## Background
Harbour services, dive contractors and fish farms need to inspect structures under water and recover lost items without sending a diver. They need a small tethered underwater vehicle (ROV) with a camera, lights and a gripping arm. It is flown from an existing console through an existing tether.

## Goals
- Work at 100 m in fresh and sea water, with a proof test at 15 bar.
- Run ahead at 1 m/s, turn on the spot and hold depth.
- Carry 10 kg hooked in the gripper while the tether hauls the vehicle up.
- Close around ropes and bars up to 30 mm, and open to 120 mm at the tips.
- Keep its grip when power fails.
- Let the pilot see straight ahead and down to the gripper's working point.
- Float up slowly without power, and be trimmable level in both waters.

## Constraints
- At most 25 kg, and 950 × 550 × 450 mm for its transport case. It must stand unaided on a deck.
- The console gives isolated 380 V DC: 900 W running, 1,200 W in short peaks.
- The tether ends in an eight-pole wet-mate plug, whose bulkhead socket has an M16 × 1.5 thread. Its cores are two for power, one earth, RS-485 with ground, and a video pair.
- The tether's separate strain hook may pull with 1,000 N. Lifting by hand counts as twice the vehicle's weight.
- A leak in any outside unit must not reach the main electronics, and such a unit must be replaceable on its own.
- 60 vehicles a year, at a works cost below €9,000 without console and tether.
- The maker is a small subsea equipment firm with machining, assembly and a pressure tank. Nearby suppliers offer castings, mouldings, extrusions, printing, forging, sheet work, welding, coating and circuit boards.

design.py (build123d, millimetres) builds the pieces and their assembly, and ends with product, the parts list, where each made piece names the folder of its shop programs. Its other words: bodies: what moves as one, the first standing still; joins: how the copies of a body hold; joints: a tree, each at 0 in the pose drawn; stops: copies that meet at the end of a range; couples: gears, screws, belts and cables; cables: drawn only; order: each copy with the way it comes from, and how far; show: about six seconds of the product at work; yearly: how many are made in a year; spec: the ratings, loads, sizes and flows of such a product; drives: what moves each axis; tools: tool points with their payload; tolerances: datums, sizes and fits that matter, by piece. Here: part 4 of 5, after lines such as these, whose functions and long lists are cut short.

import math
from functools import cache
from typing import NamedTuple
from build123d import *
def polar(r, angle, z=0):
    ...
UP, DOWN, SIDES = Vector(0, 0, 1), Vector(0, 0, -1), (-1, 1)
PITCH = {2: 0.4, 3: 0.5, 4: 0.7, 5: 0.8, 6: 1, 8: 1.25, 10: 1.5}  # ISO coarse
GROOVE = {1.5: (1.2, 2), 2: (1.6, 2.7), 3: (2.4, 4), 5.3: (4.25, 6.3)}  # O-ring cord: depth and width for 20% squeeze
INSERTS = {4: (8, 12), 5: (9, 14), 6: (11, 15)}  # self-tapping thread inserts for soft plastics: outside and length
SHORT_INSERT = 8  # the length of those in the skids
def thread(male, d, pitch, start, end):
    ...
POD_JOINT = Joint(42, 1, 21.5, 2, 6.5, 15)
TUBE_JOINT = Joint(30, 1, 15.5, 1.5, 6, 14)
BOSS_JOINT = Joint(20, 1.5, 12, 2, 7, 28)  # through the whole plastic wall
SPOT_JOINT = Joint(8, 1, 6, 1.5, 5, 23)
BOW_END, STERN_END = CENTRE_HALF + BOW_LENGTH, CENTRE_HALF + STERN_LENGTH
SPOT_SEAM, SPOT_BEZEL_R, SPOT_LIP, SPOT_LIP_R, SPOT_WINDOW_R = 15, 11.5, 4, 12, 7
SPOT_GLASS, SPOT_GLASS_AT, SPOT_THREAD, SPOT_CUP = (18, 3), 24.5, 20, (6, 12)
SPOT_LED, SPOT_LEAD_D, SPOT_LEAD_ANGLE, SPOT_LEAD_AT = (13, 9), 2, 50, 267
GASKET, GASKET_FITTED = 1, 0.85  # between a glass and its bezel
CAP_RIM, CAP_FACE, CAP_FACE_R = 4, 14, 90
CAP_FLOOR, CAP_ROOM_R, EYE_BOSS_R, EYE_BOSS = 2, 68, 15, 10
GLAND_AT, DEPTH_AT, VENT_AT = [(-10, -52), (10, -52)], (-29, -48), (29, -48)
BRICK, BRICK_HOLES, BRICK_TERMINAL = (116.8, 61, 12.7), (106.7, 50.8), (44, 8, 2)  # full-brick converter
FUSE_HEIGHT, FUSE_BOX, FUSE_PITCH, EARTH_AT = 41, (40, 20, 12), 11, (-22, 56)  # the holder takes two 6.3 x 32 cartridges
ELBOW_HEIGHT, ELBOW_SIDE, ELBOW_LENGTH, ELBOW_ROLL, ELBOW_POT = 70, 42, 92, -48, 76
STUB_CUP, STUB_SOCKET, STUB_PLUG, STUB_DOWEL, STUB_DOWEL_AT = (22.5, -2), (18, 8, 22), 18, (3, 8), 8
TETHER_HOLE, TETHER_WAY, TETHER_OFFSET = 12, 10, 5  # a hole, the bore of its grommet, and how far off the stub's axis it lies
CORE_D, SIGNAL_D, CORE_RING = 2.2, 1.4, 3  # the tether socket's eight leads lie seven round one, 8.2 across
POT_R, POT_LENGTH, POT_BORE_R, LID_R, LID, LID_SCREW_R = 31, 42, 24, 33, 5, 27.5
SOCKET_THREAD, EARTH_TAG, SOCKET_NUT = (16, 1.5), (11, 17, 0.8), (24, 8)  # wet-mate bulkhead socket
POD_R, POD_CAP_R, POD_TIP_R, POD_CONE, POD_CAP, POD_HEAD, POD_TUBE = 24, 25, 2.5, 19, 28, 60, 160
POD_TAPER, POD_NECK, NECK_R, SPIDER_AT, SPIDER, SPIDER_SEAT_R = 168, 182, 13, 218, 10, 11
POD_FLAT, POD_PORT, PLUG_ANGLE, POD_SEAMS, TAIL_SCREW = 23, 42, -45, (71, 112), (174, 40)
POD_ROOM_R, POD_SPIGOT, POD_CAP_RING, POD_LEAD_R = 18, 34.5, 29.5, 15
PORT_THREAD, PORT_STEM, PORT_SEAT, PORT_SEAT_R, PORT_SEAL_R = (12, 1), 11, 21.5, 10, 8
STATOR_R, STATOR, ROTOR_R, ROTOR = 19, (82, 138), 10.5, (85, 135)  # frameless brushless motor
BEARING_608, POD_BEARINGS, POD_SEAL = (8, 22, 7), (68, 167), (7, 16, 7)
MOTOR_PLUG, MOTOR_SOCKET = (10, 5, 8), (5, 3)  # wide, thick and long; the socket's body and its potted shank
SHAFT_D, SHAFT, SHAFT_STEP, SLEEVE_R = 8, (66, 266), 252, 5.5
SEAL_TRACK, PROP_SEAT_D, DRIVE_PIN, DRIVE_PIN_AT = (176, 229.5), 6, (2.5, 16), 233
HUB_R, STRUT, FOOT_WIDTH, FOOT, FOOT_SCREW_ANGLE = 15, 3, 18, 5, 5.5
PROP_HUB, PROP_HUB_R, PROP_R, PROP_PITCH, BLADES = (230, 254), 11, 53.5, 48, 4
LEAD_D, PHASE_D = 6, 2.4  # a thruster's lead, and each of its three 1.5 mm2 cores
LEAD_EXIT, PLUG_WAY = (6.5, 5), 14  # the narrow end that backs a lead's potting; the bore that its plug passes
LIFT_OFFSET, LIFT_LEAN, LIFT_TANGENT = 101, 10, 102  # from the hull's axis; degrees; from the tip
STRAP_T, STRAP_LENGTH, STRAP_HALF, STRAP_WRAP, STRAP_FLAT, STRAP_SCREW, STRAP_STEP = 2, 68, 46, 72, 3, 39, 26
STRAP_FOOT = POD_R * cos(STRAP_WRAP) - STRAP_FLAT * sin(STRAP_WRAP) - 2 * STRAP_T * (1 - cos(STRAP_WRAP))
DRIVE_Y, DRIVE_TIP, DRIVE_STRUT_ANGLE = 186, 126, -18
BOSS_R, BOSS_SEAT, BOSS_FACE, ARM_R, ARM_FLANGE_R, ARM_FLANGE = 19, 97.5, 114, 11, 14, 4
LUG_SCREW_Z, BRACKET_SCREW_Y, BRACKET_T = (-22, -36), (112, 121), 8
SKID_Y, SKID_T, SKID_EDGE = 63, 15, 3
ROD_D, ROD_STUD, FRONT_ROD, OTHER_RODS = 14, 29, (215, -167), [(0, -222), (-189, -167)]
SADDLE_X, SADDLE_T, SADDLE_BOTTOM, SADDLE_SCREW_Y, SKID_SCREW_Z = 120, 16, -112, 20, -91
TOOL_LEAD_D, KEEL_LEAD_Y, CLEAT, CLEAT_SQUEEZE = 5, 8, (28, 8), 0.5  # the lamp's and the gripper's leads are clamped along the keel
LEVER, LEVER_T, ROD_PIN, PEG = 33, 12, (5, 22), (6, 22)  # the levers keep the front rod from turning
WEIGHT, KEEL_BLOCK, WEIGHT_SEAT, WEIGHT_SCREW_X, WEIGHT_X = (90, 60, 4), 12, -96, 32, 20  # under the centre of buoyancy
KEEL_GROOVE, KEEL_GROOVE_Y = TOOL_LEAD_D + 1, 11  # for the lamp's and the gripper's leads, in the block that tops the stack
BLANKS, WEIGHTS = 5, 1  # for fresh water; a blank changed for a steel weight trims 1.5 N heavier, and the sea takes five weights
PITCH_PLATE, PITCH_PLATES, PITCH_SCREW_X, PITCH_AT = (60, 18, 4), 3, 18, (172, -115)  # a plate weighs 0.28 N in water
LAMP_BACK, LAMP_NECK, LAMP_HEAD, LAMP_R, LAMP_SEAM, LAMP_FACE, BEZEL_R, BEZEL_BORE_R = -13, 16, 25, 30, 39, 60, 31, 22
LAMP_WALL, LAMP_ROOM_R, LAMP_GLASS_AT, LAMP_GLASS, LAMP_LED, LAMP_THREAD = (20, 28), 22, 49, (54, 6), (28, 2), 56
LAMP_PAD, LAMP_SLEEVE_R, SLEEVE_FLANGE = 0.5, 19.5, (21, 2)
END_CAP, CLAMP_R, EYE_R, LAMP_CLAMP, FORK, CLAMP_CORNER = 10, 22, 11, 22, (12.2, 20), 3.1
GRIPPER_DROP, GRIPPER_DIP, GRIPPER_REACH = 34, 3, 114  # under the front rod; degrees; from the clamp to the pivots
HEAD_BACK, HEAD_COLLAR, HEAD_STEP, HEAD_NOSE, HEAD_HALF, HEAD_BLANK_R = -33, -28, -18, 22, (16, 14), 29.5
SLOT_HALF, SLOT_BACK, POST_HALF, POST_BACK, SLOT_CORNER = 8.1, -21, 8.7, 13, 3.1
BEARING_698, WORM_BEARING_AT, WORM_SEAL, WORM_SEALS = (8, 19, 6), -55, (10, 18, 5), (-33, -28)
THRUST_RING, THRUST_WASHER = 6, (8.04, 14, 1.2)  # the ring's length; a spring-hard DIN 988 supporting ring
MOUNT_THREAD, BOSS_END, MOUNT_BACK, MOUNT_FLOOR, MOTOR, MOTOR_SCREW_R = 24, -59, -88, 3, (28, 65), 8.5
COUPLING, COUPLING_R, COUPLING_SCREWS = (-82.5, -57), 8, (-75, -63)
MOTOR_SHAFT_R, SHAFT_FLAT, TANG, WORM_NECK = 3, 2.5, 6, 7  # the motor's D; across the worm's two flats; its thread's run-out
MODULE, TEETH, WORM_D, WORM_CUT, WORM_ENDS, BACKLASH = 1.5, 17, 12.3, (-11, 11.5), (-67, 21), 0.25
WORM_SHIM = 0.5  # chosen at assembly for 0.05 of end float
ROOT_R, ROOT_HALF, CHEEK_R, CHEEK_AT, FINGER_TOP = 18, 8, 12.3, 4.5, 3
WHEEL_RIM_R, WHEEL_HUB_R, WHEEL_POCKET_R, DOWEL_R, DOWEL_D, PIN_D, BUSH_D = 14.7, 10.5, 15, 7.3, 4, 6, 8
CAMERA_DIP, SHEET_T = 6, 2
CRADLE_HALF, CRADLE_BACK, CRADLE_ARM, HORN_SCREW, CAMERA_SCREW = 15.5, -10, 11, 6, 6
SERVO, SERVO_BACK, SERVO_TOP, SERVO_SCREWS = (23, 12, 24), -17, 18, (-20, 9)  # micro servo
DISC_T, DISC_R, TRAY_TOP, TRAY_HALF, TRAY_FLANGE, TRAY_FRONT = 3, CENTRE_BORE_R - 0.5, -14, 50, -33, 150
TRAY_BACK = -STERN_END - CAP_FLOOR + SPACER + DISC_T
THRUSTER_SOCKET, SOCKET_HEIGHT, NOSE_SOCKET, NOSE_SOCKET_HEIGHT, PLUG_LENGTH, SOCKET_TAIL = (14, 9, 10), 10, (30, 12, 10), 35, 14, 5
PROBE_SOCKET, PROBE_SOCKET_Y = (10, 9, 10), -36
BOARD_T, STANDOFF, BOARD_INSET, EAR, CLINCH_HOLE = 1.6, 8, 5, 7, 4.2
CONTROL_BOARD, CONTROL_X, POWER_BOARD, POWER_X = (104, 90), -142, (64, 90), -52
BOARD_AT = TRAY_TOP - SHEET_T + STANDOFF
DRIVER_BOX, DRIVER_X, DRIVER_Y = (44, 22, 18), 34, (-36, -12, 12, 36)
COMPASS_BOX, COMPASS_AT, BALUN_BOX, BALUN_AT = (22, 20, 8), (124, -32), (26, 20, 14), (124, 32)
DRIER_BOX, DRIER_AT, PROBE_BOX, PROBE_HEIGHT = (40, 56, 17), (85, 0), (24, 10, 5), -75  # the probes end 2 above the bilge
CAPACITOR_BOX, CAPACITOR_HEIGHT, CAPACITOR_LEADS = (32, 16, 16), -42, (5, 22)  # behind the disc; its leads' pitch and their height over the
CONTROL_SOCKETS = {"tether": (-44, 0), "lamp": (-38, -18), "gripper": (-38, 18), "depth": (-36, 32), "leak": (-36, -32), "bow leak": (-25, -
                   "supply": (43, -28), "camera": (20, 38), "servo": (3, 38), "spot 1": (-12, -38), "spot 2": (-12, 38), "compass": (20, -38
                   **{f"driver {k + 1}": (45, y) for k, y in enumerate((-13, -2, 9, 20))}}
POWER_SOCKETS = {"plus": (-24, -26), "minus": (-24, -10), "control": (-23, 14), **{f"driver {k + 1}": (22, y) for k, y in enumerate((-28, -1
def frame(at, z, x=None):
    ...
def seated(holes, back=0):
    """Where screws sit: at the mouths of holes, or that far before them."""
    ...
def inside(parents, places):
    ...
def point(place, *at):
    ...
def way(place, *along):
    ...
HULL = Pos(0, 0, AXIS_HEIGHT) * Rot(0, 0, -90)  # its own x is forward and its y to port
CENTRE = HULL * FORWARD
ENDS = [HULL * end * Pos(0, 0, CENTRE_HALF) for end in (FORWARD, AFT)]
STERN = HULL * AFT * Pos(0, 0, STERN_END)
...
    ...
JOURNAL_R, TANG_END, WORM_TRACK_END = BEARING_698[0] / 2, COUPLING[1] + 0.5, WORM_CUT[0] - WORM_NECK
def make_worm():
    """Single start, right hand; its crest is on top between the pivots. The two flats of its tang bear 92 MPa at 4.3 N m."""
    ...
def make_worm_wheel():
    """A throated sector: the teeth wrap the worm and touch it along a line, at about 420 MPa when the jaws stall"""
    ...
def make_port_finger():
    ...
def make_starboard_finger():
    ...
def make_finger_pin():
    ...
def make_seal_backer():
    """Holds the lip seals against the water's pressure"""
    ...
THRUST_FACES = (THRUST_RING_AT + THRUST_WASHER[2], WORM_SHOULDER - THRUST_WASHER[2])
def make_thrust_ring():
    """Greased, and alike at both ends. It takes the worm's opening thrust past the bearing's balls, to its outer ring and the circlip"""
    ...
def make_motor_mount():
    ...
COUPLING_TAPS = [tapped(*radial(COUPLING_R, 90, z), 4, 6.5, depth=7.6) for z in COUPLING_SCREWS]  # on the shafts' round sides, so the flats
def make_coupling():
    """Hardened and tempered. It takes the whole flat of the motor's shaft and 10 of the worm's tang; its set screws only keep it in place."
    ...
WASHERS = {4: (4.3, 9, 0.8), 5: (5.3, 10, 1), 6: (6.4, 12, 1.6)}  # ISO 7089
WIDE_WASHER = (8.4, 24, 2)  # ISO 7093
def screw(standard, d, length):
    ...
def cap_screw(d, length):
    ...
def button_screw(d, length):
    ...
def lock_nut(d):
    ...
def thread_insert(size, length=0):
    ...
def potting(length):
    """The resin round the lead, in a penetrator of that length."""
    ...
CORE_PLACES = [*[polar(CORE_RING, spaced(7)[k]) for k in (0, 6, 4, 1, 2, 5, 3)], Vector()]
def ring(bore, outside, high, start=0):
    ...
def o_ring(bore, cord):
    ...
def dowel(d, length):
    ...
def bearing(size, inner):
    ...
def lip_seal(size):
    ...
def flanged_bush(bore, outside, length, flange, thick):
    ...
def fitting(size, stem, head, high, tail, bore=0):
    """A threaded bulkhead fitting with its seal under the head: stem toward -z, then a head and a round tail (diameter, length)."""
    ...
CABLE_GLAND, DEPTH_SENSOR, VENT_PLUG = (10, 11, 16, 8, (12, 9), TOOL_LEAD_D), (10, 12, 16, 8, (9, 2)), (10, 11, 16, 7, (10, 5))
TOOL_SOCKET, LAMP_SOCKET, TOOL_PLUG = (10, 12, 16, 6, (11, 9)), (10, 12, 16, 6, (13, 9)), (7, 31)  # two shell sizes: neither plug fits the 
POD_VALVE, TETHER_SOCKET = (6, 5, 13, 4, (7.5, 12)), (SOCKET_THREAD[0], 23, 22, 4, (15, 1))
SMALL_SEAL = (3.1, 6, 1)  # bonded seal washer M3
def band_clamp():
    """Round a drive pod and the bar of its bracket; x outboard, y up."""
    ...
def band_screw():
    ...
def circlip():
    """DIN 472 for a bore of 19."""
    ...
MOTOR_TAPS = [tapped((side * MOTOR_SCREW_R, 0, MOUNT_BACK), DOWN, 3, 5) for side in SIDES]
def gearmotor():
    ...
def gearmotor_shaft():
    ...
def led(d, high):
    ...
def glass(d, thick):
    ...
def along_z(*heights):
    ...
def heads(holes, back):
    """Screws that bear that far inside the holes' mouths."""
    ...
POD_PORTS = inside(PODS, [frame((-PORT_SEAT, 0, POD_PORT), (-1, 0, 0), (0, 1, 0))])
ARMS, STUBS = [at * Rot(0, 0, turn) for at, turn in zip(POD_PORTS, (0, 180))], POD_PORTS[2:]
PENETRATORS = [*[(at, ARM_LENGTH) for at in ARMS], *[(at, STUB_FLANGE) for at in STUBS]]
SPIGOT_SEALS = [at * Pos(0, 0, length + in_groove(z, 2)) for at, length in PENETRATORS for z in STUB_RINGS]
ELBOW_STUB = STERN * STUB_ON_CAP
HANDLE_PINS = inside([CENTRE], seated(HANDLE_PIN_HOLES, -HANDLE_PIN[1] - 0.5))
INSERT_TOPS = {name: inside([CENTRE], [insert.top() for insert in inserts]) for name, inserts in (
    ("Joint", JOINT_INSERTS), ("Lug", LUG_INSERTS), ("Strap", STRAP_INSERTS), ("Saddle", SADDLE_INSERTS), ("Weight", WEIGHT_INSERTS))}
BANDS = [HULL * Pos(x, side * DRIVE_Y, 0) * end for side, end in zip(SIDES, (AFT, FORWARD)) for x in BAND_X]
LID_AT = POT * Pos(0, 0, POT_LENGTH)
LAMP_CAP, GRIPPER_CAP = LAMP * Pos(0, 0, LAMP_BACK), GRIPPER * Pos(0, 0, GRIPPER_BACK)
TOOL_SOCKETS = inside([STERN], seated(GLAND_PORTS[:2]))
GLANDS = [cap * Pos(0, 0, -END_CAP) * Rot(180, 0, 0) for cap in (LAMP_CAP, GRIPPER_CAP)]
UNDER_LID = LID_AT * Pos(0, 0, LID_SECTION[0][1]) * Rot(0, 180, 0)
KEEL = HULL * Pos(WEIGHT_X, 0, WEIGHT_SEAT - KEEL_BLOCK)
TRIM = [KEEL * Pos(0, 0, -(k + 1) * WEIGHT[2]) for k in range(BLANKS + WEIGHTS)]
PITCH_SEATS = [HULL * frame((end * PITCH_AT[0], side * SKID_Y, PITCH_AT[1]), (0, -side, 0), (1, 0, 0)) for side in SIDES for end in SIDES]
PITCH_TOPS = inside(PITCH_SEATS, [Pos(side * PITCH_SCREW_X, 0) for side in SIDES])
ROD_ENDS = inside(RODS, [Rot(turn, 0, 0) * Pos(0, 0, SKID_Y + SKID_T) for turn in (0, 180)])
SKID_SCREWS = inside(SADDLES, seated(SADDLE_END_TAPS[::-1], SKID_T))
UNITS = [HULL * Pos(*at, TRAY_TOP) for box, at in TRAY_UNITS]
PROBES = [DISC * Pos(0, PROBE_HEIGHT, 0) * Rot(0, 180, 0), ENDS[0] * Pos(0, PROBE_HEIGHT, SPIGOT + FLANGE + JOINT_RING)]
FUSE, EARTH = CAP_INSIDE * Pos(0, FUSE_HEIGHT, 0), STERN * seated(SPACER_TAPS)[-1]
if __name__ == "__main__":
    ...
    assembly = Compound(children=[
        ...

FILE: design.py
        *[pod * make_long_sleeve() for pod in PODS],  # Long sleeve
        *[at * bearing(BEARING_608, False) for at in inside(PODS, along_z(*POD_BEARINGS))],  # Pod bearing outer ring
        *[at * bearing(BEARING_608, True) for at in inside(PODS, along_z(*POD_BEARINGS))],  # Pod bearing inner ring
        *[at * lip_seal(POD_SEAL) for at in inside(PODS, along_z(*POD_SEALS))],  # Shaft seal
        *[at * make_spider() for at in SPIDERS],  # Spider
        *[at * screw("ISO4026", 3, 4) for at in inside(SPIDERS, heads(HUB_TAPS, HUB_R - SPIDER_SEAT_R - 4 + 0.02))],  # Spider set screw
        *[at * make_duct() for at in SPIDERS],  # Duct
        *[at * button_screw(3, 10) for at in inside(SPIDERS, seated(DUCT_HOLES))],  # Duct screw
        *[pod * frame((-DRIVE_PIN[1] / 2, 0, DRIVE_PIN_AT), (1, 0, 0)) * dowel(*DRIVE_PIN) for pod in PODS],  # Drive pin
        *[pod * make_right_propeller() for pod in PODS[::2]],  # Right propeller
        *[pod * make_left_propeller() for pod in PODS[1::2]],  # Left propeller
        *[at * ring(*WASHERS[6]) for at in inside(PODS, along_z(PROP_HUB[1]))],  # Propeller washer
        *[at * lock_nut(6) for at in inside(PODS, along_z(PROP_HUB[1] + WASHERS[6][2]))],  # Propeller nut

        *[at * o_ring(14, 1.5) for at in inside(POD_PORTS, along_z(-GROOVE[1.5][0] / 2))],  # Lead O-ring
        *[at * potting(length) for at, length in PENETRATORS[:2]],  # Arm potting
        *[at * potting(length) for at, length in PENETRATORS[2:]],  # Stub potting
        *[at * make_lead_stub() for at in STUBS],  # Lead stub
        *[at * o_ring(12.5, 2) for at in SPIGOT_SEALS[4:]],  # Stub O-ring
        *[lift * make_strap() for lift in LIFTS],  # Strap
        *[lift * Pos(-LIFT_OFFSET, side * STRAP_SCREW, LIFT_TANGENT) * Rot(90, 0, 0) * make_packer() for lift in LIFTS for side in SIDES],  # Packer
        *[lift * frame((STRAP_FOOT + STRAP_T, y, z), (1, 0, 0)) * button_screw(4, 20) for lift in LIFTS for y, z in STRAP_SCREWS],  # Strap screw
        *[at * make_boss() for at in BOSSES],  # Boss
        *[at * o_ring(20.5, 2) for at in inside(BOSSES, [BOSS_JOINT.ring(BOSS_SEAT, -1)])],  # Port O-ring
        *[at * flanged_bush(LEAD_D, PLUG_WAY + 0.1, 7, PLUG_WAY + 3, 1) for at in inside(BOSSES, along_z(BOSS_SEAT - BOSS_JOINT.length))],  # Port grommet
        *[at * make_lead_arm() for at in ARMS],  # Lead arm
        *[at * o_ring(12.5, 2) for at in SPIGOT_SEALS[:4]],  # Arm O-ring
        *[at * ring(*SMALL_SEAL) for at in inside(ARMS, seated(ARM_TAPS))],  # Arm seal
        *[at * button_screw(3, 6) for at in inside(ARMS, seated(ARM_TAPS, SMALL_SEAL[2]))],  # Arm plug
        *[at * make_lug() for at in LUGS],  # Lug
        *[at * cap_screw(5, 30) for at in inside(LUGS, seated(LUG_HOLES))],  # Lug screw
        *[at * make_thruster_bracket() for at in BRACKETS],  # Thruster bracket
        *[at * cap_screw(4, 16) for at in inside(LUGS, seated(SHELF_TAPS, BRACKET_T))],  # Bracket screw
        *[at * band_clamp() for at in BANDS],  # Band clamp
        *[at * band_screw() for at in BANDS],  # Band screw

        *[at * make_saddle() for at in SADDLES],  # Saddle
        *[at * cap_screw(6, 30) for at in inside(SADDLES, seated(SADDLE_HOLES))],  # Saddle screw
        *[at * make_cable_cleat() for at in SADDLES],  # Cable cleat
        *[at * cap_screw(4, 16) for at in inside(SADDLES, seated([CLEAT_HOLE]))],  # Cleat screw
        KEEL * make_keel_block(),  # Keel block-1
        *[at * make_trim_blank() for at in TRIM[:BLANKS]],  # Trim blank
        *[at * make_trim_weight() for at in TRIM[BLANKS:]],  # Trim weight
        *[at * cap_screw(6, 50) for at in inside(INSERT_TOPS["Weight"], along_z(KEEL_BLOCK + len(TRIM) * WEIGHT[2]))],  # Weight screw
        SKIDS[0] * make_starboard_skid(),  # Starboard skid-1
        SKIDS[1] * make_port_skid(),  # Port skid-1
        *[at * thread_insert(4, SHORT_INSERT) for at in PITCH_TOPS],  # Pitch insert
        *[at * Pos(0, 0, k * PITCH_PLATE[2]) * make_pitch_plate() for at in PITCH_SEATS for k in range(PITCH_PLATES)],  # Pitch plate
        *[at * cap_screw(4, 20) for at in inside(PITCH_TOPS, along_z(PITCH_PLATES * PITCH_PLATE[2]))],  # Pitch screw
        *[at * ring(*WASHERS[5]) for at in SKID_SCREWS],  # Skid washer
        *[at * cap_screw(5, 25) for at in inside(SKID_SCREWS, along_z(WASHERS[5][2]))],  # Skid screw
        RODS[0] * make_front_rod(),  # Front rod-1
        *[at * make_rod_lever() for at in LEVERS],  # Rod lever
        *[at * frame((-EYE_R, 0, 0), (1, 0, 0)) * dowel(*ROD_PIN) for at in LEVERS],  # Lever pin
        *[at * frame((0, -LEVER, side * LEVER_T / 2), DOWN * side) * dowel(*PEG) for at, side in zip(LEVERS, SIDES)],  # Lever peg
        *[at * make_rod() for at in RODS[1:]],  # Rod
        *[at * ring(*WIDE_WASHER) for at in ROD_ENDS],  # Rod washer
        *[at * lock_nut(8) for at in inside(ROD_ENDS, along_z(WIDE_WASHER[2]))],  # Rod nut

        LAMP * make_lamp_clamp(),  # Lamp clamp-1
        *[at * cap_screw(4, 6) for at in inside([LAMP], seated(FORK_TAPS, 1.98))],  # Fork screw
        LAMP * seated([PINCH_HOLE])[0] * cap_screw(4, 16),  # Pinch screw-1
        LAMP * make_lamp_sleeve(),  # Lamp sleeve-1
        LAMP * make_lamp_body(),  # Lamp body-1
        LAMP * Pos(0, 0, LAMP_WALL[1]) * ring(6, LAMP_LED[0], LAMP_PAD),  # Lamp pad-1
        LAMP * Pos(0, 0, LED_BACK) * led(*LAMP_LED),  # Lamp LED-1
        LAMP * make_reflector(),  # Reflector-1
        LAMP * Pos(0, 0, (LAMP_LIP + LAMP_GLASS_AT) / 2) * o_ring(47, 2),  # Lamp O-ring-1
        LAMP * Pos(0, 0, LAMP_GLASS_AT) * glass(*LAMP_GLASS),  # Lamp glass-1
        LAMP * Pos(0, 0, LAMP_GLASS_AT + LAMP_GLASS[1]) * ring(2 * BEZEL_BORE_R + 1, LAMP_GLASS[0], GASKET),  # Lamp gasket-1
        LAMP * make_lamp_bezel(),  # Lamp bezel-1
        LAMP_CAP * make_lamp_cap(),  # Lamp cap-1
        *[at * fitting(*CABLE_GLAND) for at in GLANDS],  # Cable gland

        GRIPPER_CLAMP * make_gripper_clamp(),  # Gripper clamp-1
        GRIPPER_CLAMP * Pos(0, GRIPPER_DROP, -EYE_R) * dowel(*ROD_PIN),  # Clamp pin-1
        *[at * cap_screw(4, 6) for at in inside([GRIPPER_CLAMP], seated(CLAMP_TAPS, 1.98))],  # Clamp screw
        GRIPPER * make_gripper_tube(),  # Gripper tube-1
        GRIPPER_CAP * make_gripper_cap(),  # Gripper cap-1
        *[at * o_ring(28.5, 1.5) for at in (LAMP_CAP * TUBE_JOINT.ring(0), GRIPPER_CAP * TUBE_JOINT.ring(0), GRIPPER * TUBE_JOINT.ring(HEAD_BACK, -1))],  # Tube O-ring
        GRIPPER * make_jaw_head(),  # Jaw head-1
        GRIPPER * Pos(0, 0, POST_BACK) * flanged_bush(6, BUSH_D, 8, 12, 1),  # Thrust bush-1
        GRIPPER * make_worm(),  # Worm-1
        GRIPPER * ring(6.02, 12, WORM_SHIM, WORM_CUT[1]),  # Worm shim-1
        *[at * lip_seal(WORM_SEAL) for at in inside([GRIPPER], along_z(*WORM_SEALS))],  # Worm seal
        GRIPPER * make_seal_backer(),  # Seal backer-1
        GRIPPER * ring(*THRUST_WASHER, THRUST_FACES[1]),  # Thrust washer-1
        GRIPPER * make_thrust_ring(),  # Thrust ring-1
        GRIPPER * Pos(0, 0, WORM_BEARING_AT) * bearing(BEARING_698, False),  # Worm bearing outer ring-1
        GRIPPER * Pos(0, 0, WORM_BEARING_AT) * bearing(BEARING_698, True),  # Worm bearing inner ring-1
        GRIPPER * Pos(0, 0, CIRCLIP_AT) * circlip(),  # Circlip-1
        GRIPPER * make_motor_mount(),  # Motor mount-1
        GRIPPER * gearmotor(),  # Gripper motor-1
        GRIPPER * gearmotor_shaft(),  # Gripper motor shaft-1
        *[at * button_screw(3, 6) for at in inside([GRIPPER], seated(MOTOR_TAPS, MOUNT_FLOOR))],  # Motor screw
        GRIPPER * make_coupling(),  # Coupling-1
        *[GRIPPER * seated([h], r + 5 - COUPLING_R)[0] * screw("ISO4026", 4, 5) for h, r in zip(COUPLING_TAPS, (MOTOR_SHAFT_R, JOURNAL_R))],  # Coupling screw
        PIVOTS[0] * make_starboard_finger(),  # Starboard finger-1
        PIVOTS[1] * make_port_finger(),  # Port finger-1
        *[at * Rot(0, 0, turn) * make_worm_wheel() for at, turn in zip(PIVOTS, (0, 180))],  # Worm wheel
        *[at * Pos(side * DOWEL_R, 0, -ROOT_HALF) * dowel(DOWEL_D, 2 * ROOT_HALF) for at in PIVOTS for side in SIDES],  # Wheel dowel
        *[at * ring(PIN_D + 0.03, BUSH_D, 2 * ROOT_HALF, -ROOT_HALF) for at in PIVOTS],  # Finger bush
        *[at * make_finger_pin() for at in PIVOTS],  # Finger pin
        *[at * ring(*WASHERS[4]) for at in inside(PIVOTS, along_z(HEAD_HALF[1]))],  # Pin washer
        *[at * cap_screw(4, 8) for at in inside(PIVOTS, along_z(HEAD_HALF[1] + WASHERS[4][2]))],  # Pin screw
    ])


# ================================================================ electrics
# The tether socket has eight ways, on moulded-in leads: two for power, earth, RS-485 A and B with their signal ground, and the video pair.
# 380 V DC, 3.2 A: from the console's isolated supply through a 5 A fuse in each core to the converter. The console's latching stop button,
#   its insulation monitor and a leak alarm each open this supply, so every drive goes dead; the controller also stops all motors after 0.5 s
#   without commands. The earth core is crimped into a tag under the socket's nut, and ends on a screw of its own in the stern cap, on bare metal.
#   A capacitor across the converter's input, behind the fuses, damps the tether's ringing at switch-on; its bleeder empties it when the supply opens.
# 24 V, 50 A: converter to the power board on two 6 mm2 wires; four 15 A fuses to the four 20 A brushless drivers; a 5 A fuse to the control board.
#   A driver's supply and its three phases are 1.5 mm2 throughout: by the plug panel and a lead arm or stub to the motor's plug under the pod's cap.
#   A thruster draws 8 A at full throttle, and its driver limits it to 12 A in the phases (8 A/mm2, 3.8 W/m, 13 K) and 10 A from the rail:
#   with 3.3 A for the control board, 35 A at full throttle and 43 A at most. When all four run on, the controller caps the throttle at 31 A in all.
# On the control board: 24 V short-proof H-bridge to the gripper motor, limited to 1 A closing, 1.5 A for the 0.2 s that free a grip and 0.4 A opening;
#   24 V switch to the lamp (0.9 A, on a quick 1.5 A fuse of its own) and the two spots (0.13 A each, on a quick 0.5 A fuse); 12 V, 0.4 A to the
#   camera through the video balun; 5 V, 1 A to the controller, tilt servo, compass, depth sensor and both leak probes; four pulse outputs to
#   the drivers. No drive has a brake or an encoder.
# Lamp and gripper plug into unlike sockets on the stern cap from outside; camera, servo and spots share the nose plug.
def run(d, finish, corners, bodies=None, bend=3.2):
    """A cable along straight runs between corners, with a bend at each."""
    corners, through = [Vector(c) for c in corners], []
    ways = [(b - a).normalized() for a, b in zip(corners, corners[1:])]
    bodies = bodies or ["vehicle"] * len(corners)
    through.append([bodies[0], corners[0], ways[0]])
    for body, corner, before, after in zip(bodies[1:], corners[1:], ways, ways[1:]):
        reach = bend * d * math.tan(math.radians(before.get_angle(after) / 2))
        through += [[body, corner - before * reach, before], [body, corner + after * reach, after]]
    through.append([bodies[-1], corners[-1], ways[-1]])
    kept = [p for p, q in zip(through, [None, *through]) if q is None or (p[1] - q[1]).length > 0.5]
    return {"d": d, "finish": finish, "through": [[body, [round(v, 2) for v in at], [round(v, 3) for v in along]] for body, at, along in kept]}


def hull(x, y, z):
    return point(HULL, x, y, z)


def socket(name, height=BOARD_AT + BOARD_T, board=0):
    x, y = (CONTROL_SOCKETS, POWER_SOCKETS)[board][name]
    return hull(x + (CONTROL_X, POWER_X)[board], y, height)


def down_to(name, height, board=0):
    return [socket(name, height, board), socket(name, board=board)]


def motor_phase(pod, y):
    """From the stator through the head's slot into the motor's plug."""
    return run(PHASE_D, "black rubber", [point(pod, POD_LEAD_R, y, STATOR[0]), point(pod, POD_LEAD_R, y, POD_PORT),
                                         point(pod, PORT_STEM - PORT_SEAT + MOTOR_SOCKET[0] + MOTOR_PLUG[2], y, POD_PORT)])


def driver_end(k, end, height, across=0):
    return hull(DRIVER_X + end * DRIVER_BOX[0] / 2, DRIVER_Y[k] + across, height)


def driver_supply(k, colour, side):
    pin = [p + way(HULL, 2.5 * side, 0, 0) for p in down_to(f"driver {k + 1}", 20 - 2 * side, 1)[::-1]]
    return run(PHASE_D, colour, [*pin, hull(-12, DRIVER_Y[k] * 0.9 + 2 * side, 20 - 2 * side), hull(-4, DRIVER_Y[k] + 2 * side, LEAD_Z), driver_end(k, -1, LEAD_Z, 2 * side)])

def on_panel(y, z, plug):
    """Where a lead enters a plug from ahead, or a socket from behind."""
    return hull(PLUG_X if plug else TRAY_FRONT - SOCKET_TAIL, y, z)


def thruster_lead(pod, k, reach, y, z, loop_y):
    """From the motor's socket into the hull, through a notch of the panel, and into its plug by a loop that reaches 80 out of the open bow."""
    port = [point(pod, x, 0, POD_PORT) for x in (PORT_STEM - PORT_SEAT - MOTOR_SOCKET[1], -reach)]
    loop = [hull(PLUG_X + 56, y, z), hull(PLUG_X + 56, loop_y, LEAD_LOOP), hull(PLUG_X + 19, loop_y, LEAD_LOOP), hull(PLUG_X + 19, DRIVER_Y[k], SOCKET_HEIGHT)]
    return run(LEAD_D, "black rubber", [*port, *loop, on_panel(DRIVER_Y[k], SOCKET_HEIGHT, True)], bend=3)


def nose_lead(d, finish, start, y, z, pin, moving=0):
    """Hangs in a loop behind the nose, which comes off 150 before its plug is pulled."""
    corners = [*start, hull(246, y, z), hull(246, y, -45), hull(222, y, -45), hull(222, pin, NOSE_SOCKET_HEIGHT), on_panel(pin, NOSE_SOCKET_HEIGHT, True)]
    return run(d, finish, corners, ["camera"] * moving + ["vehicle"] * (len(corners) - moving))


def from_nose_socket(pin, x):
    return [on_panel(pin, NOSE_SOCKET_HEIGHT, False), hull(x, pin, NOSE_SOCKET_HEIGHT)]


def outboard_lead(k, loop):
    """From a gland under the bow, aft along the keel through both cleats and the keel block, to its plug on the stern cap."""
    y, (port_y, port_z), aft = -SIDES[k] * KEEL_LEAD_Y, GLAND_AT[k], -STERN_END - CAP_FACE - TOOL_PLUG[1] - 17
    keel = [hull(WEIGHT_X - end * (WEIGHT[0] / 2 + 5), -SIDES[k] * KEEL_GROOVE_Y, WEIGHT_SEAT - KEEL_BLOCK + KEEL_GROOVE / 2) for end in SIDES]
    return run(TOOL_LEAD_D, "yellow rubber", [*loop, hull(SADDLE_X - SADDLE_T, y, CLEAT_Z), *keel, hull(SADDLE_T - SADDLE_X, y, CLEAT_Z), hull(-SADDLE_X - SADDLE_T, y, CLEAT_Z),
                                             hull(aft, -port_y, -108), hull(aft, -port_y, port_z), point(TOOL_SOCKETS[k], 0, 0, TOOL_PLUG[1])])


def down_elbow(at):
    """A lead's way from the pot's neck to the stub's plug."""
    return [point(ELBOW, NECK_X - at.Y, at.X, z) for z in (ELBOW_POT + at.Y, STUB_SOCKET[2] + STUB_PLUG)]


def tether_core(at, beyond):
    """From the stub's socket to that far inside the stern cap."""
    return [point(ELBOW_STUB, at.X, at.Y - TETHER_OFFSET, z) for z in (STUB_SOCKET[1], -CAP_PLATE - beyond)]


def to_terminal(end, pole, over, beside=0):
    """Down to a terminal of the converter from that far over the cap: the input is at the port end, and plus on top."""
    y, z, height = BRICK_TERMINAL
    return [hull(FACE_X + x, end * y, pole * z + beside) for x in (over, BRICK[2] + height)]


FACE_X, LEAD_Z, PLUG_X = -STERN_END - CAP_FLOOR, TRAY_TOP + 13, TRAY_FRONT + DISC_T + THRUSTER_SOCKET[2] + PLUG_LENGTH
LEAD_LOOP, CLEAT_Z = -55, SADDLE_BOTTOM - (TOOL_LEAD_D - CLEAT_SQUEEZE) / 2
SOCKET_END, EARTH_CORE, TAG_END = LID - TETHER_SOCKET[1], CORE_PLACES[2], EARTH_TAG[1] + 1
POLES = [("red rubber", CORE_PLACES[0], 1, 30), ("blue rubber", CORE_PLACES[1], -1, 25)]  # colour, place in the bundle, side, height over the cap
SERVO_CORES = [("orange rubber", -2), ("red rubber", 0), ("brown rubber", 2)]
CABLES = [
    *[run(CORE_D, colour, [point(LID_AT, at.X, at.Y, SOCKET_END), *down_elbow(at)])
      for colour, at in [*[pole[:2] for pole in POLES], *[("grey rubber", at) for at in CORE_PLACES[3:]]]],
    *[run(CORE_D, colour, [*tether_core(place, over), *[hull(FACE_X + x, -14, FUSE_HEIGHT + side * FUSE_PITCH / 2) for x in (over, FUSE_BOX[2])]])
      for colour, place, side, over in POLES],
    *[run(CORE_D, colour, [*[hull(FACE_X + x, 14, FUSE_HEIGHT + side * FUSE_PITCH / 2) for x in (FUSE_BOX[2], over)], *to_terminal(1, side, over)])
      for colour, place, side, over in POLES],
    *[run(SIGNAL_D, "grey rubber", [*tether_core(at, 36 + at.Y / 2), hull(TRAY_BACK - 9, y, 44), *[p + way(HULL, 0, y, 0) for p in down_to("tether", 44)]])
      for at, y in zip(CORE_PLACES[3:], (-5, 0, 2.5, 5, -2.5))],
    run(CORE_D, "green and yellow rubber", [*[point(LID_AT, EARTH_CORE.X, EARTH_CORE.Y, SOCKET_END - z) for z in (0, 7.5)],
                                            *[point(UNDER_LID, TAG_END, -2, z) for z in (18.5, EARTH_TAG[2])]], bend=3),
    run(CORE_D, "green and yellow rubber", [*[point(UNDER_LID, TAG_END, 1, z) for z in (EARTH_TAG[2], 22)], point(LID_AT, EARTH_CORE.X, EARTH_CORE.Y, -29),
                                            *down_elbow(EARTH_CORE)], bend=3),
    run(CORE_D, "green and yellow rubber", [*tether_core(EARTH_CORE, 14), point(EARTH, 0, 4.6, 14), point(EARTH, 0, 4.6, 0.8)]),
    run(4.5, "red rubber", [*to_terminal(-1, 1, 31)[::-1], hull(-208, -44, 18), hull(-130, -44, 18), *down_to("plus", 18, 1)]),
    run(4.5, "black rubber", [*to_terminal(-1, -1, 23)[::-1], hull(-210, -30, 14), hull(-170, -28, 28), *down_to("minus", 28, 1)]),
    run(3, "red rubber", [*down_to("control", 12, 1)[::-1], *down_to("supply", 12)]),
    *[driver_supply(k, colour, side) for k in range(4) for colour, side in zip(("red rubber", "black rubber"), SIDES)],
    *[run(2, "grey rubber", [*down_to(f"driver {k + 1}", 34 + 2 * k)[::-1], hull(DRIVER_X - 12, DRIVER_Y[k] * 0.8, 34 + 2 * k),
                             hull(DRIVER_X - 12, DRIVER_Y[k] * 0.8, TRAY_TOP + DRIVER_BOX[2])]) for k in range(4)],
    *[run(LEAD_D, "black rubber", [driver_end(k, 1, LEAD_Z), hull(70, y, LEAD_Z), hull(95, y, SOCKET_HEIGHT), on_panel(y, SOCKET_HEIGHT, False)]) for k, y in enumerate(DRIVER_Y)],
    *[thruster_lead(pod, k, DRIVE_Y - 49, side * 62, 0, side * 40) for pod, k, side in zip(DRIVES, (0, 3), SIDES)],
    *[thruster_lead(pod, k, LIFT_OFFSET - 15, side * 20, 52, side * 20) for pod, k, side in zip(LIFTS, (1, 2), SIDES)],
    *[motor_phase(pod, k * (PHASE_D + 0.2)) for pod in PODS for k in (-1, 0, 1)],
    outboard_lead(1, [point(LAMP, 0, 0, LED_BACK), point(LAMP_CAP, 0, 0, -END_CAP - 28), hull(140, -KEEL_LEAD_Y, CLEAT_Z)]),
    outboard_lead(0, [point(GRIPPER, 0, 0, MOUNT_BACK - MOTOR[1]), point(GRIPPER_CAP, 0, 0, -END_CAP - 36),
                      *[hull(x, KEEL_LEAD_Y, z) for x, z in ((111, -160), (150, -150), (150, CLEAT_Z))]]),
    *[run(3, "grey rubber", [point(STERN, x, z, CAP_FLOOR), hull(-222, -x, z), hull(-222, CONTROL_SOCKETS[name][1], 14), *down_to(name, 14)])
      for (x, z), name in zip(GLAND_AT, ("gripper", "lamp"))],
    run(2, "grey rubber", [point(STERN, *DEPTH_AT, CAP_FLOOR), hull(-212, -DEPTH_AT[0], DEPTH_AT[1]), hull(-212, CONTROL_SOCKETS["depth"][1], 10), *down_to("depth", 10)]),
    run(2, "grey rubber", [*[point(PROBES[0], 0, y, PROBE_BOX[2] / 2) for y in (PROBE_BOX[1] / 2, 15)], hull(TRAY_BACK - DISC_T - 6, CONTROL_SOCKETS["leak"][1], -52),
                           hull(TRAY_BACK - DISC_T - 12, CONTROL_SOCKETS["leak"][1] - 4, 4), *down_to("leak", 4)]),
    run(2, "grey rubber", [*[point(PROBES[1], 0, 0, z) for z in (PROBE_BOX[2], 24)], hull(PLUG_X + 22, -56, -52), hull(PLUG_X + 22, PROBE_SOCKET_Y, NOSE_SOCKET_HEIGHT),
                           on_panel(PROBE_SOCKET_Y, NOSE_SOCKET_HEIGHT, True)]),
    run(2, "grey rubber", [*from_nose_socket(PROBE_SOCKET_Y, 110), hull(60, -48, 28), hull(-120, -48, 28), *down_to("bow leak", 20)]),
    run(2, "grey rubber", [point(UNITS[4], 0, 0, COMPASS_BOX[2]), hull(*COMPASS_AT, 16), hull(60, -44, 16), hull(-60, -44, 24), *down_to("compass", 24)]),
    run(3, "grey rubber", [point(UNITS[5], -6, 0, BALUN_BOX[2]), hull(BALUN_AT[0] - 6, BALUN_AT[1], 16), hull(60, 46, 16), *down_to("camera", 16)]),
    nose_lead(3, "grey rubber", [point(CAMERA, CRADLE_BACK + SHEET_T, 0, 20), point(CAMERA, -20, 0, 20), hull(292, 14, 32)], 26, 30, 7, moving=2),
    run(3, "grey rubber", [*from_nose_socket(7, BALUN_AT[0] + 6), hull(BALUN_AT[0] + 6, BALUN_AT[1], NOSE_SOCKET_HEIGHT), point(UNITS[5], 6, 0, BALUN_BOX[2])]),
    *[nose_lead(1.2, colour, [point(YOKE, SERVO_BACK, 36 + shift, 0)], 36 + shift, 0, shift) for colour, shift in SERVO_CORES],
    *[run(1.2, colour, [*from_nose_socket(shift, 105), hull(60, 42, 22 + shift), *[p + way(HULL, shift, 0, 0) for p in down_to("servo", 22 + shift)]])
      for colour, shift in SERVO_CORES],
    *[nose_lead(SPOT_LEAD_D, "grey rubber", [point(spot, 0, 0, SPOT_FLOOR), point(CENTRE, *end)], side * 50, 0, side * 11)
      for spot, side, (end, out) in zip(SPOTS, SIDES, SPOT_LEADS)],
    *[run(2, "grey rubber", [*from_nose_socket(side * 11, 110), hull(60, side * 50, 12), hull(-100, side * 50, 12), *down_to(f"spot {k + 1}", 12)]) for k,
      side in enumerate(SIDES)],
    *[run(CORE_D, colour, [*[hull(x, -side * CAPACITOR_LEADS[0] / 2, CAPACITOR_HEIGHT) for x in (TRAY_BACK - DISC_T - CAPACITOR_BOX[2], FACE_X + CAPACITOR_LEADS[1])],
                           *to_terminal(1, side, CAPACITOR_LEADS[1], -CORE_D)], bend=3) for colour, place, side, over in POLES],
]


# ================================================================ product
def copies(name, *numbers):
    return [f"{name}-{n}" for n in numbers]


def each(name, count, k=0):
    """The copies that belong to the kth unit, which has count of them."""
    return copies(name, *range(k * count + 1, (k + 1) * count + 1))


def put(names, place=HULL, along=UP, travel=0, **more):
    """A step of the assembly: these come from that direction of a frame."""
    step = {"put": [names] if isinstance(names, str) else names, **more}
    return {**step, "from": [round(v, 5) for v in way(place, *along)], "travel": travel} if travel else step


def screwed(name, places, travel, first=1):
    return [put(f"{name}-{first + k}", at, UP, travel) for k, at in enumerate(places)]


def group(name, *steps):
    return {"group": name, "steps": [s for step in steps for s in (step if isinstance(step, list) else [step])]}


def thruster_steps(k):
    pod, port, n, kind, j = PODS[k], POD_PORTS[k], k + 1, ("Arm", "Stub")[k // 2], k % 2
    plugs = [put(each(f"Arm {name}", 2, j), ARMS[j], (1, 0, 0), 10) for name in ("seal", "plug") if kind == "Arm"]
    *head_rings, tail_ring = each("Pod O-ring", 3, k)
    front, back = ([f"Pod bearing {which} ring-{2 * k + j}" for which in ("outer", "inner")] for j in (1, 2))
    return [
        group(f"rotor {n}", put(f"Propeller shaft-{n}"), put(f"Thruster rotor-{n}", pod, UP, 185), put(f"Rotor shim-{n}", pod, UP, 140),
              put(f"Long sleeve-{n}", pod, UP, 140), put(back, pod, UP, 105)),
        group(f"head {n}", put(f"Pod head-{n}"), [put(name, pod, UP, 15) for name in head_rings], put(f"Lead O-ring-{n}", port, UP, 5),
              put(f"Test valve-{n}", pod, (1, 0, 0), 10), *[put(f"Fill {name}-{n}", pod, polar(1, PLUG_ANGLE), 10) for name in ("seal", "plug")]),
        group(f"tail {n}", put(f"Pod tail-{n}"), put(tail_ring, pod, DOWN, 20), put(f"Tail screw-{n}", pod, -TAIL_TAP.along, 8),
              *[put(f"{name}-{n}", pod, -POD_ANODE_TAP.along, 12) for name in ("Pod anode", "Pod anode screw")]),
        group(f"penetrator {n}", put(f"Lead {kind.lower()}-{j + 1}"), [put(name, port, UP, travel) for name, travel in zip(each(f"{kind} O-ring", 2, j), (14, 8))],
              put(f"Motor socket-{n}", port, DOWN, 6), put(f"{kind} potting-{j + 1}", in_place="poured"), plugs),  # potted on the bench, with its lead
        group(f"cap {n}", put(f"Pod cap-{n}"), put(f"Cap O-ring-{n}", pod, UP, 10)),
        group(f"thruster {n}", put(f"Pod tube-{n}"), put(f"Thruster stator-{n}", pod, UP, 85), put(f"@rotor {n}", pod, UP, 100),
              put(f"@tail {n}", pod, UP, 125), put(front, pod, DOWN, 20), put(f"@head {n}", pod, DOWN, 20),
              put(each("Head screw", 4, k), pod, DOWN, 58), put(f"Lead grommet-{n}", pod, DOWN, 58), put(f"@penetrator {n}", port, UP, 20),
              put(f"Motor plug-{n}", path=[[round(v, 3) for v in way(pod, *move)] for move in ((5, 0, 0), (0, 0, -20))]),
              [put(seal, pod, UP, 60) for seal in each("Shaft seal", 2, k)], put(f"@cap {n}", pod, DOWN, 12), put(each("Cap screw", 6, k), pod, DOWN, 25),
              put(f"Spider-{n}", pod, UP, 55), screwed("Spider set screw", inside([SPIDERS[k]], seated(HUB_TAPS)), 8, 2 * k + 1), put(f"Drive pin-{n}", pod, (1, 0, 0), 16),
              put(PROPELLERS[k], pod, UP, 40), put(f"Propeller washer-{n}", pod, UP, 16), put(f"Propeller nut-{n}", pod, UP, 16),
              put(f"Duct-{n}", pod, UP, 55), screwed("Duct screw", inside([SPIDERS[k]], seated(DUCT_HOLES)), 14, 8 * k + 1))]


def sealed(name, piece, place, rings):
    """A piece with its O-rings pushed on: (ring, direction, travel)."""
    return group(name, put(piece), [put(ring_copy, place, along, travel) for ring_copy, along, travel in rings])


def side_steps(k):
    lift, boss, n, lugs = LIFTS[k], BOSSES[k], k + 1, LUGS[2 * k:2 * k + 2]
    return [put(f"@thruster {n + 2}", lift, (1, 0, 0), 90), put(each("Packer", 2, k), lift, (1, 0, 0), 20),
            put(f"Strap-{n}", lift, (1, 0, 0), 30),
            put(each("Strap screw", 6, k), lift, (1, 0, 0), 25), put(f"@boss {n}", boss, UP, 34), put(each("Lug", 2, k), boss, UP, 20), put(each("Lug screw", 4, k), boss, UP, 30),
            put(f"Thruster bracket-{n}", boss, UP, 60), put(each("Bracket screw", 4, k), HULL, UP, 20),
            put(f"@thruster {n}", boss, UP, 60), put(each("Band clamp", 2, k), in_place="threaded"), put(each("Band screw", 2, k), HULL, DOWN, 12),
            put(f"Port grommet-{n}", boss, DOWN, 10)]


def skid_group(k):
    inboard = (0, -SIDES[k], 0)
    plates = [copies("Pitch plate", *[(2 * k + end) * PITCH_PLATES + layer + 1 for end in range(2)]) for layer in range(PITCH_PLATES)]
    return group(f"skid {k + 1}", put(("Starboard skid-1", "Port skid-1")[k]), put(each("Pitch insert", 4, k), HULL, inboard, 12),
                 [put(layer, HULL, inboard, 5) for layer in plates], put(each("Pitch screw", 4, k), HULL, inboard, 25))


def skid_steps(k):
    out = (0, SIDES[k], 0)
    return [put(f"@skid {k + 1}", HULL, out, 35), *[put(copies(name, *range(k + 1, 7, 2)), HULL, out, 18) for name in ("Rod washer", "Rod nut")]]


PROPELLERS = ["Right propeller-1", "Left propeller-1", "Right propeller-2", "Left propeller-2"]
FINGERS, JAWS = ["Starboard finger-1", "Port finger-1"], ["starboard jaw", "port jaw"]
AHEAD, ASTERN, PORT, STARBOARD = (1, 0, 0), (-1, 0, 0), (0, 1, 0), (0, -1, 0)
ORDER = [
    *[step for k in range(4) for step in thruster_steps(k)],
    group("elbow stub", put("Elbow stub-1"), put("Stub dowel-1", STERN, DOWN, 10), put("Tether grommet-1", STERN, DOWN, 10),
          [put(f"Elbow O-ring-{n}", STERN, along, 12) for n, along in ((2, DOWN), (1, DOWN), (3, UP), (4, UP))],
          put("Tether potting-1", in_place="poured"), put("Stub socket-1", STERN, UP, 10)),
    *[sealed(f"boss {k + 1}", f"Boss-{k + 1}", BOSSES[k], [(f"Port O-ring-{k + 1}", DOWN, 30)]) for k in range(2)],
    group("handle", put("Handle-1"), put(each("Handle foot", 2), HULL, DOWN, 5)),
    *[group(f"spot {n}", put(f"Spot housing-{n}"), put(f"Spot O-ring-{n}", CENTRE, DOWN, 25), put(f"Spot potting-{n}", in_place="poured"),
            [put(f"{name}-{n}", CENTRE, UP, 18) for name in ("Spot LED", "Glass O-ring", "Spot glass", "Spot gasket", "Spot bezel")]) for n in (1, 2)],

    group("cradle", put(["Tilt servo-1", "Servo horn-1"]), put("Camera cradle-1", HULL, STARBOARD, 10), put(each("Horn screw", 2), HULL, STARBOARD, 8),
          put("Camera-1", CAMERA, AHEAD, 25),
          put(each("Camera screw", 2), CAMERA, ASTERN, 10)),
    group("camera unit", put("Camera yoke-1"), put("Tilt bush-1", HULL, PORT, 6), put("@cradle", HULL, UP, 75), put(each("Servo screw", 2), HULL, PORT, 8),
          put(each("Servo nut", 2), HULL, STARBOARD, 3), put("Tilt pivot-1", HULL, STARBOARD, 20)),
    group("nose", put("Nose cone-1"), put("Plug O-ring-1", CENTRE, DOWN, 26), put("Plug O-ring-2", CENTRE, DOWN, 15), put("@camera unit", CENTRE, DOWN, 135),
          put(each("Yoke screw", 2), CENTRE, DOWN, 15),
          put("Dome O-ring-1", CENTRE, UP, 75), put("Dome-1", CENTRE, UP, 75), put("Dome ring-1", CENTRE, UP, 80), put(each("Dome screw", 8), CENTRE, UP, 20),
          put("@spot 1", CENTRE, UP, 45), put("@spot 2", CENTRE, UP, 45)),

    group("lid", put("Pot lid-1"), put("Lid O-ring-1", POT, DOWN, 8), put("Tether socket-1", POT, UP, 26), put("Earth tag-1", POT, DOWN, 14), put("Socket nut-1", POT, DOWN, 14)),
    group("tether fitting", put("Tether elbow-1"), put("Plug seal-1", POT, DOWN, 5), put("Elbow plug-1", POT, DOWN, 14), put("Pot O-ring-1", POT, UP, 5),
          put("Tether pot-1", POT, UP, 8), put(each("Pot screw", 4), POT, UP, 52), put("Pot grommet-1", POT, UP, 55), put("@lid", POT, UP, 22),
          put(each("Lid screw", 8), POT, UP, 16)),
    group("tray", put("Tray-1"), put(each("Standoff", 8), HULL, DOWN, 12), put(each("Clinch nut", 12), HULL, DOWN, 5), put(copies("Clinch nut", 13, 14), HULL, UP, 5),
          put("Tray disc-1", HULL, ASTERN, 10), put(each("Tray screw", 2), HULL, ASTERN, 15), put(each("Tray nut", 2), HULL, AHEAD, 12),
          put(["Leak probe-1", "Input capacitor-1"], HULL, ASTERN, 8), put(copies("Unit screw", 15, 16, 19, 20), HULL, ASTERN, 10), put("Desiccant-1", HULL, DOWN, 10),
          put(copies("Unit screw", 13, 14), HULL, DOWN, 10),
          put(["Control board-1", "Power board-1"], HULL, UP, 10), put(each("Board screw", 8), HULL, UP, 10),
          put([*each("Motor driver", 4), "Compass-1", "Video balun-1"], HULL, UP, 10),
          put(each("Unit screw", 12), HULL, UP, 10)),
    group("panel", put("Plug panel-1"), put([*each("Thruster socket", 4), "Nose socket-1", "Probe socket-1"], HULL, AHEAD, 12), put(each("Socket screw", 12), HULL, AHEAD, 15)),
    group("stern", put("Stern cap-1"), put("Plug O-ring-3", STERN, DOWN, 26), put("Plug O-ring-4", STERN, DOWN, 15),
          put(["Tool socket-1", "Lamp socket-1", "Depth sensor-1", "Vent plug-1"], STERN, UP, 15), put("Tow eye-1", STERN, UP, 16),
          put("Anode-1", STERN, UP, 5), put("Anode screw-1", STERN, UP, 20), put("@elbow stub", STERN, UP, 15), put("Stub plug-1", STERN, UP, 10),
          put("@tether fitting", STERN, UP, 45), put(each("Elbow screw", 4), STERN, UP, 102),
          put(["Converter-1", "Fuse holder-1"], STERN, DOWN, 45), put(each("Converter screw", 4), STERN, DOWN, 50), put(copies("Unit screw", 17, 18), STERN, DOWN, 50),
          put("Earth terminal-1", STERN, DOWN, 50), put("Earth screw-1", STERN, DOWN, 50), put(each("Tray spacer", 4), STERN, DOWN, 50),
          put("@tray", STERN, DOWN, 20), put(each("Spacer screw", 4), STERN, DOWN, 14),
          put("@panel", HULL, AHEAD, 15), put(each("Tray screw", 2, 1), HULL, AHEAD, 15), put(each("Tray nut", 2, 1), HULL, ASTERN, 12)),

    group("lamp cap", put("Lamp cap-1"), put("Tube O-ring-1", LAMP, UP, 16), put("Cable gland-1", LAMP, DOWN, 15)),
    group("lamp", put("Lamp body-1"), put("Lamp pad-1", LAMP, UP, 25), put("Lamp LED-1", LAMP, UP, 25), put("Reflector-1", LAMP, UP, 24), put("Lamp O-ring-1", LAMP, UP, 6),
          put("Lamp glass-1", LAMP, UP, 6),
          put("Lamp gasket-1", LAMP, UP, 6), put("Lamp bezel-1", LAMP, UP, 20), put("Lamp sleeve-1", LAMP, DOWN, 30), put("Lamp clamp-1", LAMP, DOWN, 28),
          put("Pinch screw-1", LAMP, (0, 1, 0), 20), put("@lamp cap", LAMP, DOWN, 18)),
    group("gripper cap", put("Gripper cap-1"), put("Tube O-ring-2", GRIPPER, UP, 16), put("Cable gland-2", GRIPPER, DOWN, 15)),
    group("worm", put("Worm-1"), put("Worm shim-1", GRIPPER, UP, 12)),
    group("gripper motor", put(["Gripper motor-1", "Gripper motor shaft-1"]), put("Motor mount-1", GRIPPER, UP, 24), put(each("Motor screw", 2), GRIPPER, UP, 46),
          put("Coupling-1", GRIPPER, UP, 40), put("Coupling screw-1", HAND, UP, 14)),
    *[group(JAWS[k], put(FINGERS[k]), put(f"Worm wheel-{k + 1}", HAND, DOWN, 16), put(f"Finger bush-{k + 1}", HAND, UP, 20), put(each("Wheel dowel", 2, k), HAND, UP, 20))
      for k in range(2)],
    group("gripper", put("Jaw head-1"), put("Tube O-ring-3", GRIPPER, DOWN, 28), put("Thrust bush-1", GRIPPER, DOWN, 85), put("@worm", GRIPPER, DOWN, 85),
          put("Worm seal-2", GRIPPER, DOWN, 50), put("Worm seal-1", GRIPPER, DOWN, 45), put("Seal backer-1", GRIPPER, DOWN, 40),
          put("Thrust washer-1", GRIPPER, DOWN, 30), put("Thrust ring-1", GRIPPER, DOWN, 30),
          put([f"Worm bearing {which} ring-1" for which in ("outer", "inner")], GRIPPER, DOWN, 30), put("Circlip-1", GRIPPER, DOWN, 16),
          put("@gripper motor", GRIPPER, DOWN, 25), put("Coupling screw-2", HAND, UP, 14), put("Gripper tube-1", GRIPPER, DOWN, 120), put("@gripper cap", GRIPPER, DOWN, 18),
          [put(f"@{JAWS[k]}", HULL, (0, SIDES[k], 0), 25) for k in range(2)], put(each("Finger pin", 2), HAND, DOWN, 32), put(each("Pin washer", 2), HAND, UP, 5),
          put(each("Pin screw", 2), HAND, UP, 12),
          put("Gripper clamp-1", GRIPPER, DOWN, 105), screwed("Clamp screw", inside([GRIPPER], seated(CLAMP_TAPS)), 8)),
    *[group(f"lever {k + 1}", put(f"Rod lever-{k + 1}"), put(f"Lever peg-{k + 1}", HULL, (0, side, 0), 15)) for k, side in enumerate(SIDES)],
    group("tools", put("@gripper"), put("@lamp", LAMP, (0, 1, 0), 30), put("Front rod-1", HULL, PORT, 120), put("Clamp pin-1", GRIPPER, DOWN, 26),
          put(each("Fork screw", 2), LAMP, DOWN, 10), put("@lever 1", HULL, STARBOARD, 45), put("@lever 2", HULL, PORT, 45), put(each("Lever pin", 2), GRIPPER, DOWN, 26)),

    put("Centre section-1"), *[step for name, tops in INSERT_TOPS.items() for step in screwed(f"{name} insert", tops, 26)],
    put("@handle", HULL, UP, 20), *screwed("Handle pin", HANDLE_PINS, 115),
    *[step for k, end in enumerate(ENDS) for step in (put(f"Joint O-ring-{2 * k + 1}", end, UP, 28), put(f"Joint O-ring-{2 * k + 2}", end, UP, 17),
                                                      put(("Bow section-1", "Stern section-1")[k], end, UP, 35),
                                                      put(f"Joint ring-{k + 1}", end, UP, 110), put(each("Joint screw", 8, k), end, UP, 140))],
    put("Blind screw-1", ENDS[0], -BLIND_SCREW_TAP.along, 10), put("Leak probe-2", HULL, AHEAD, 110), put(each("Probe screw", 2), HULL, AHEAD, 110),
    put(each("Saddle", 2), HULL, DOWN, 25), put(each("Saddle screw", 4), HULL, DOWN, 35), skid_group(0), skid_group(1),
    *skid_steps(0)[:1], put(copies("Skid washer", 2, 4), HULL, STARBOARD, 5), put(copies("Skid screw", 2, 4), HULL, STARBOARD, 30),
    put("@tools", HULL, PORT, 150),
    put(each("Cable cleat", 2), HULL, DOWN, 10), put(each("Cleat screw", 2), HULL, DOWN, 20),  # over the leads of lamp and gripper
    *[put(name, HULL, DOWN, 10) for name in ["Keel block-1", *each("Trim blank", BLANKS), *each("Trim weight", WEIGHTS)]], put(each("Weight screw", 2), HULL, DOWN, 55),
    put(each("Rod", 2), HULL, PORT, 35), *skid_steps(0)[1:],
    *skid_steps(1), put(copies("Skid washer", 1, 3), HULL, PORT, 5), put(copies("Skid screw", 1, 3), HULL, PORT, 30),
    *side_steps(0), *side_steps(1),  # into the empty hull: each lead passes its port with the plug on, and is laid out of the bow
    put("@stern", STERN, UP, 420), *screwed("Stern screw", inside(ENDS[1:], seated(STERN_HOLES)), 30),
    put(["Tool plug-1", "Lamp plug-1"], STERN, UP, 12), put([*each("Thruster plug", 4), "Nose plug-1", "Probe plug-1"], HULL, AHEAD, 120),
    put("@nose", CENTRE, UP, 45), *screwed("Bow screw", inside(ENDS[:1], seated(BOW_HOLES)), 35),
]

ALUMINIUM, SHEET, STAINLESS, ACETAL = "aluminium 6061-T6", "aluminium 5052-H32", "stainless steel 316", "acetal (POM)"
DULL = "#857f7a stainless steel"
ALLOY_STEEL = "alloy steel 42CrMo4"
UHMW = "HDPE"
YELLOW, ORANGE, BLACK, GREY, DARK = "#f5b800 paint", "#e88f0c paint", "#222124 anodised aluminium", "#8e9399 anodised aluminium", "#4a4c52 anodised aluminium"


def made(name, material, finish, *threads):
    return {name: {"folder": name.lower().replace(" ", "_"), "material": material, "finish": finish, **({"threads": list(threads)} if threads else {})}}


def bought(name, what, finish=None, material=None, grams=None, threads=None, **more):
    given = {"finish": finish, "material": material, "grams": grams, "threads": threads, **more}
    return {name: {"bought": what, **{key: value for key, value in given.items() if value}}}


def standard(what, *names):
    """Screws, nuts, washers and pins are A4 stainless."""
    return {name: {"bought": what, "finish": "stainless steel", "material": STAINLESS} for name in names}


def o_rings(size, *names):
    return {name: {"bought": f"ORING {size}", "material": "rubber NBR"} for name in names}


def taps(holes):
    return [thread(False, h.tap, h.pitch, h.at, h.at + h.along * h.thread) for h in holes if h.tap]


def stem(size, pitch=0):
    return [thread(True, size[0], pitch or PITCH[size[0]], 0, -size[1])]


def inserts(size, grams, *names, length=0):
    outside, length = INSERTS[size][0], length or INSERTS[size][1]
    threads = [thread(True, outside, -2, 0, -length), thread(False, size, PITCH[size], 0, -length)]
    what = f"self-tapping thread insert for plastics M{size}, {outside} x {length}"
    return {key: value for name in names for key, value in bought(name, what, "stainless steel", STAINLESS, grams, threads).items()}


PORT_STEM_THREAD = thread(True, *PORT_THREAD, -2 * PORT_THREAD[1], -PORT_STEM)
END_CAP_THREADS = (TUBE_JOINT.thread(True, 0), thread(False, 10, 1.5, -END_CAP, 2))
ROD_THREADS = [thread(True, 8, 1.25, side * (SKID_Y + SKID_T), side * (SKID_Y + ROD_STUD)) for side in SIDES]
THRUSTER_MOTOR = "frameless brushless motor 38 x 56, 24 V 180 W, 0.55 N m at 3000 rpm"
GRIPPER_MOTOR = "planetary gear motor 28 x 65, 24 V 25 W, 100:1, 2.3 N m at 43 rpm, 4.5 N m peak, with hardened D-shaft"
TILT_SERVO, HOSE_CLAMP = "metal-gear micro servo 23 x 12 x 24, 5 V, 0.2 N m, 180 degrees", "worm-drive hose clamp 40 to 60 x 12"
TOOL_CONNECTOR = "underwater bulkhead socket M10 with seal, and its keyed locking plug, shell 11, 2 way, 5 A"
LAMP_CONNECTOR = "underwater bulkhead socket M10 with seal, and its keyed locking plug, shell 13, 3 way, 5 A"
MOTOR_CONNECTOR = "socket with solid pins for potting, and its keyed latching plug 10 x 5, 3 way, 15 A"
STUB_CONNECTOR = "round socket 18 with solid pins for potting, and its keyed latching crimp plug, 8 way, 600 V 10 A"
THRUSTER_CONNECTOR, NOSE_CONNECTOR = "panel socket and keyed crimp plug 12 x 7, 3 way, 15 A", "panel socket and keyed latching plug, 12 way, 3 A"
PROBE_CONNECTOR, RESIN = "panel socket and keyed latching plug 8 x 7, 3 way, 1 A", "polyurethane cable potting resin"
PIECES = {
    **made("Centre section", UHMW, "#f5b800 plastic", *taps(BOSS_PORTS)), **made("Bow section", UHMW, "#232125 plastic"), **made("Stern section", UHMW, "#232125 plastic"),
    **made("Joint ring", ALUMINIUM, "aluminium"), **made("Handle", ALUMINIUM, YELLOW), **made("Handle foot", ALUMINIUM, YELLOW),
    **made("Nose cone", ACETAL, "#232125 plastic", *taps(SPOT_PORTS)),
    **made("Dome", "acrylic", "clear"),
    **made("Dome ring", ALUMINIUM, BLACK), **made("Spot housing", ALUMINIUM, DARK, SPOT_JOINT.thread(True, 0, -1), thread(True, SPOT_THREAD, 1, SPOT_SEAM + 2, SPOT_RING_SEAT)),
    **made("Camera yoke", SHEET, BLACK), **made("Camera cradle", SHEET, BLACK),
    **made("Stern cap", ALUMINIUM, BLACK), **made("Tether elbow", ALUMINIUM, GREY), **made("Tether pot", ALUMINIUM, GREY),
    **made("Pot lid", ALUMINIUM, GREY, thread(False, *SOCKET_THREAD, -7, LID)), **made("Tray disc", SHEET, "aluminium"), **made("Tray", SHEET, "aluminium"),
    **made("Plug panel", SHEET, "aluminium"), **made("Control board", "FR4", "green"), **made("Power board", "FR4", "green"),
    **made("Pod cap", ALUMINIUM, DARK), **made("Pod head", ALUMINIUM, DARK, *taps(POD_PORT_HOLES)),
    **made("Pod tube", ALUMINIUM, DARK, POD_JOINT.thread(False, POD_TUBE, -1)),
    **made("Pod tail", ALUMINIUM, DARK, POD_JOINT.thread(True, POD_TUBE, -1)),
    **made("Propeller shaft", STAINLESS, "stainless steel", thread(True, 6, 1, SHAFT_STEP + 2, SHAFT[1])),
    **made("Long sleeve", ALUMINIUM, "anodised aluminium"),
    **made("Spider", ALUMINIUM, BLACK), **made("Duct", ACETAL, "#232125 plastic"), **made("Right propeller", "PA12", "#d9731a plastic"),
    **made("Left propeller", "PA12", "#d9731a plastic"),
    **made("Lead stub", ALUMINIUM, DARK, PORT_STEM_THREAD), **made("Elbow stub", ALUMINIUM, GREY),
    **made("Strap", SHEET, ORANGE), **made("Packer", ACETAL, "black plastic"),
    **made("Boss", ALUMINIUM, ORANGE, BOSS_JOINT.thread(True, BOSS_SEAT, -1)),
    **made("Lead arm", ALUMINIUM, DARK, PORT_STEM_THREAD), **made("Lug", ALUMINIUM, ORANGE), **made("Thruster bracket", ALUMINIUM, ORANGE),
    **made("Saddle", ALUMINIUM, ORANGE), **made("Trim weight", STAINLESS, "black paint"), **made("Trim blank", "PP", "black plastic"),
    **made("Starboard skid", UHMW, "white plastic"), **made("Port skid", UHMW, "white plastic"),
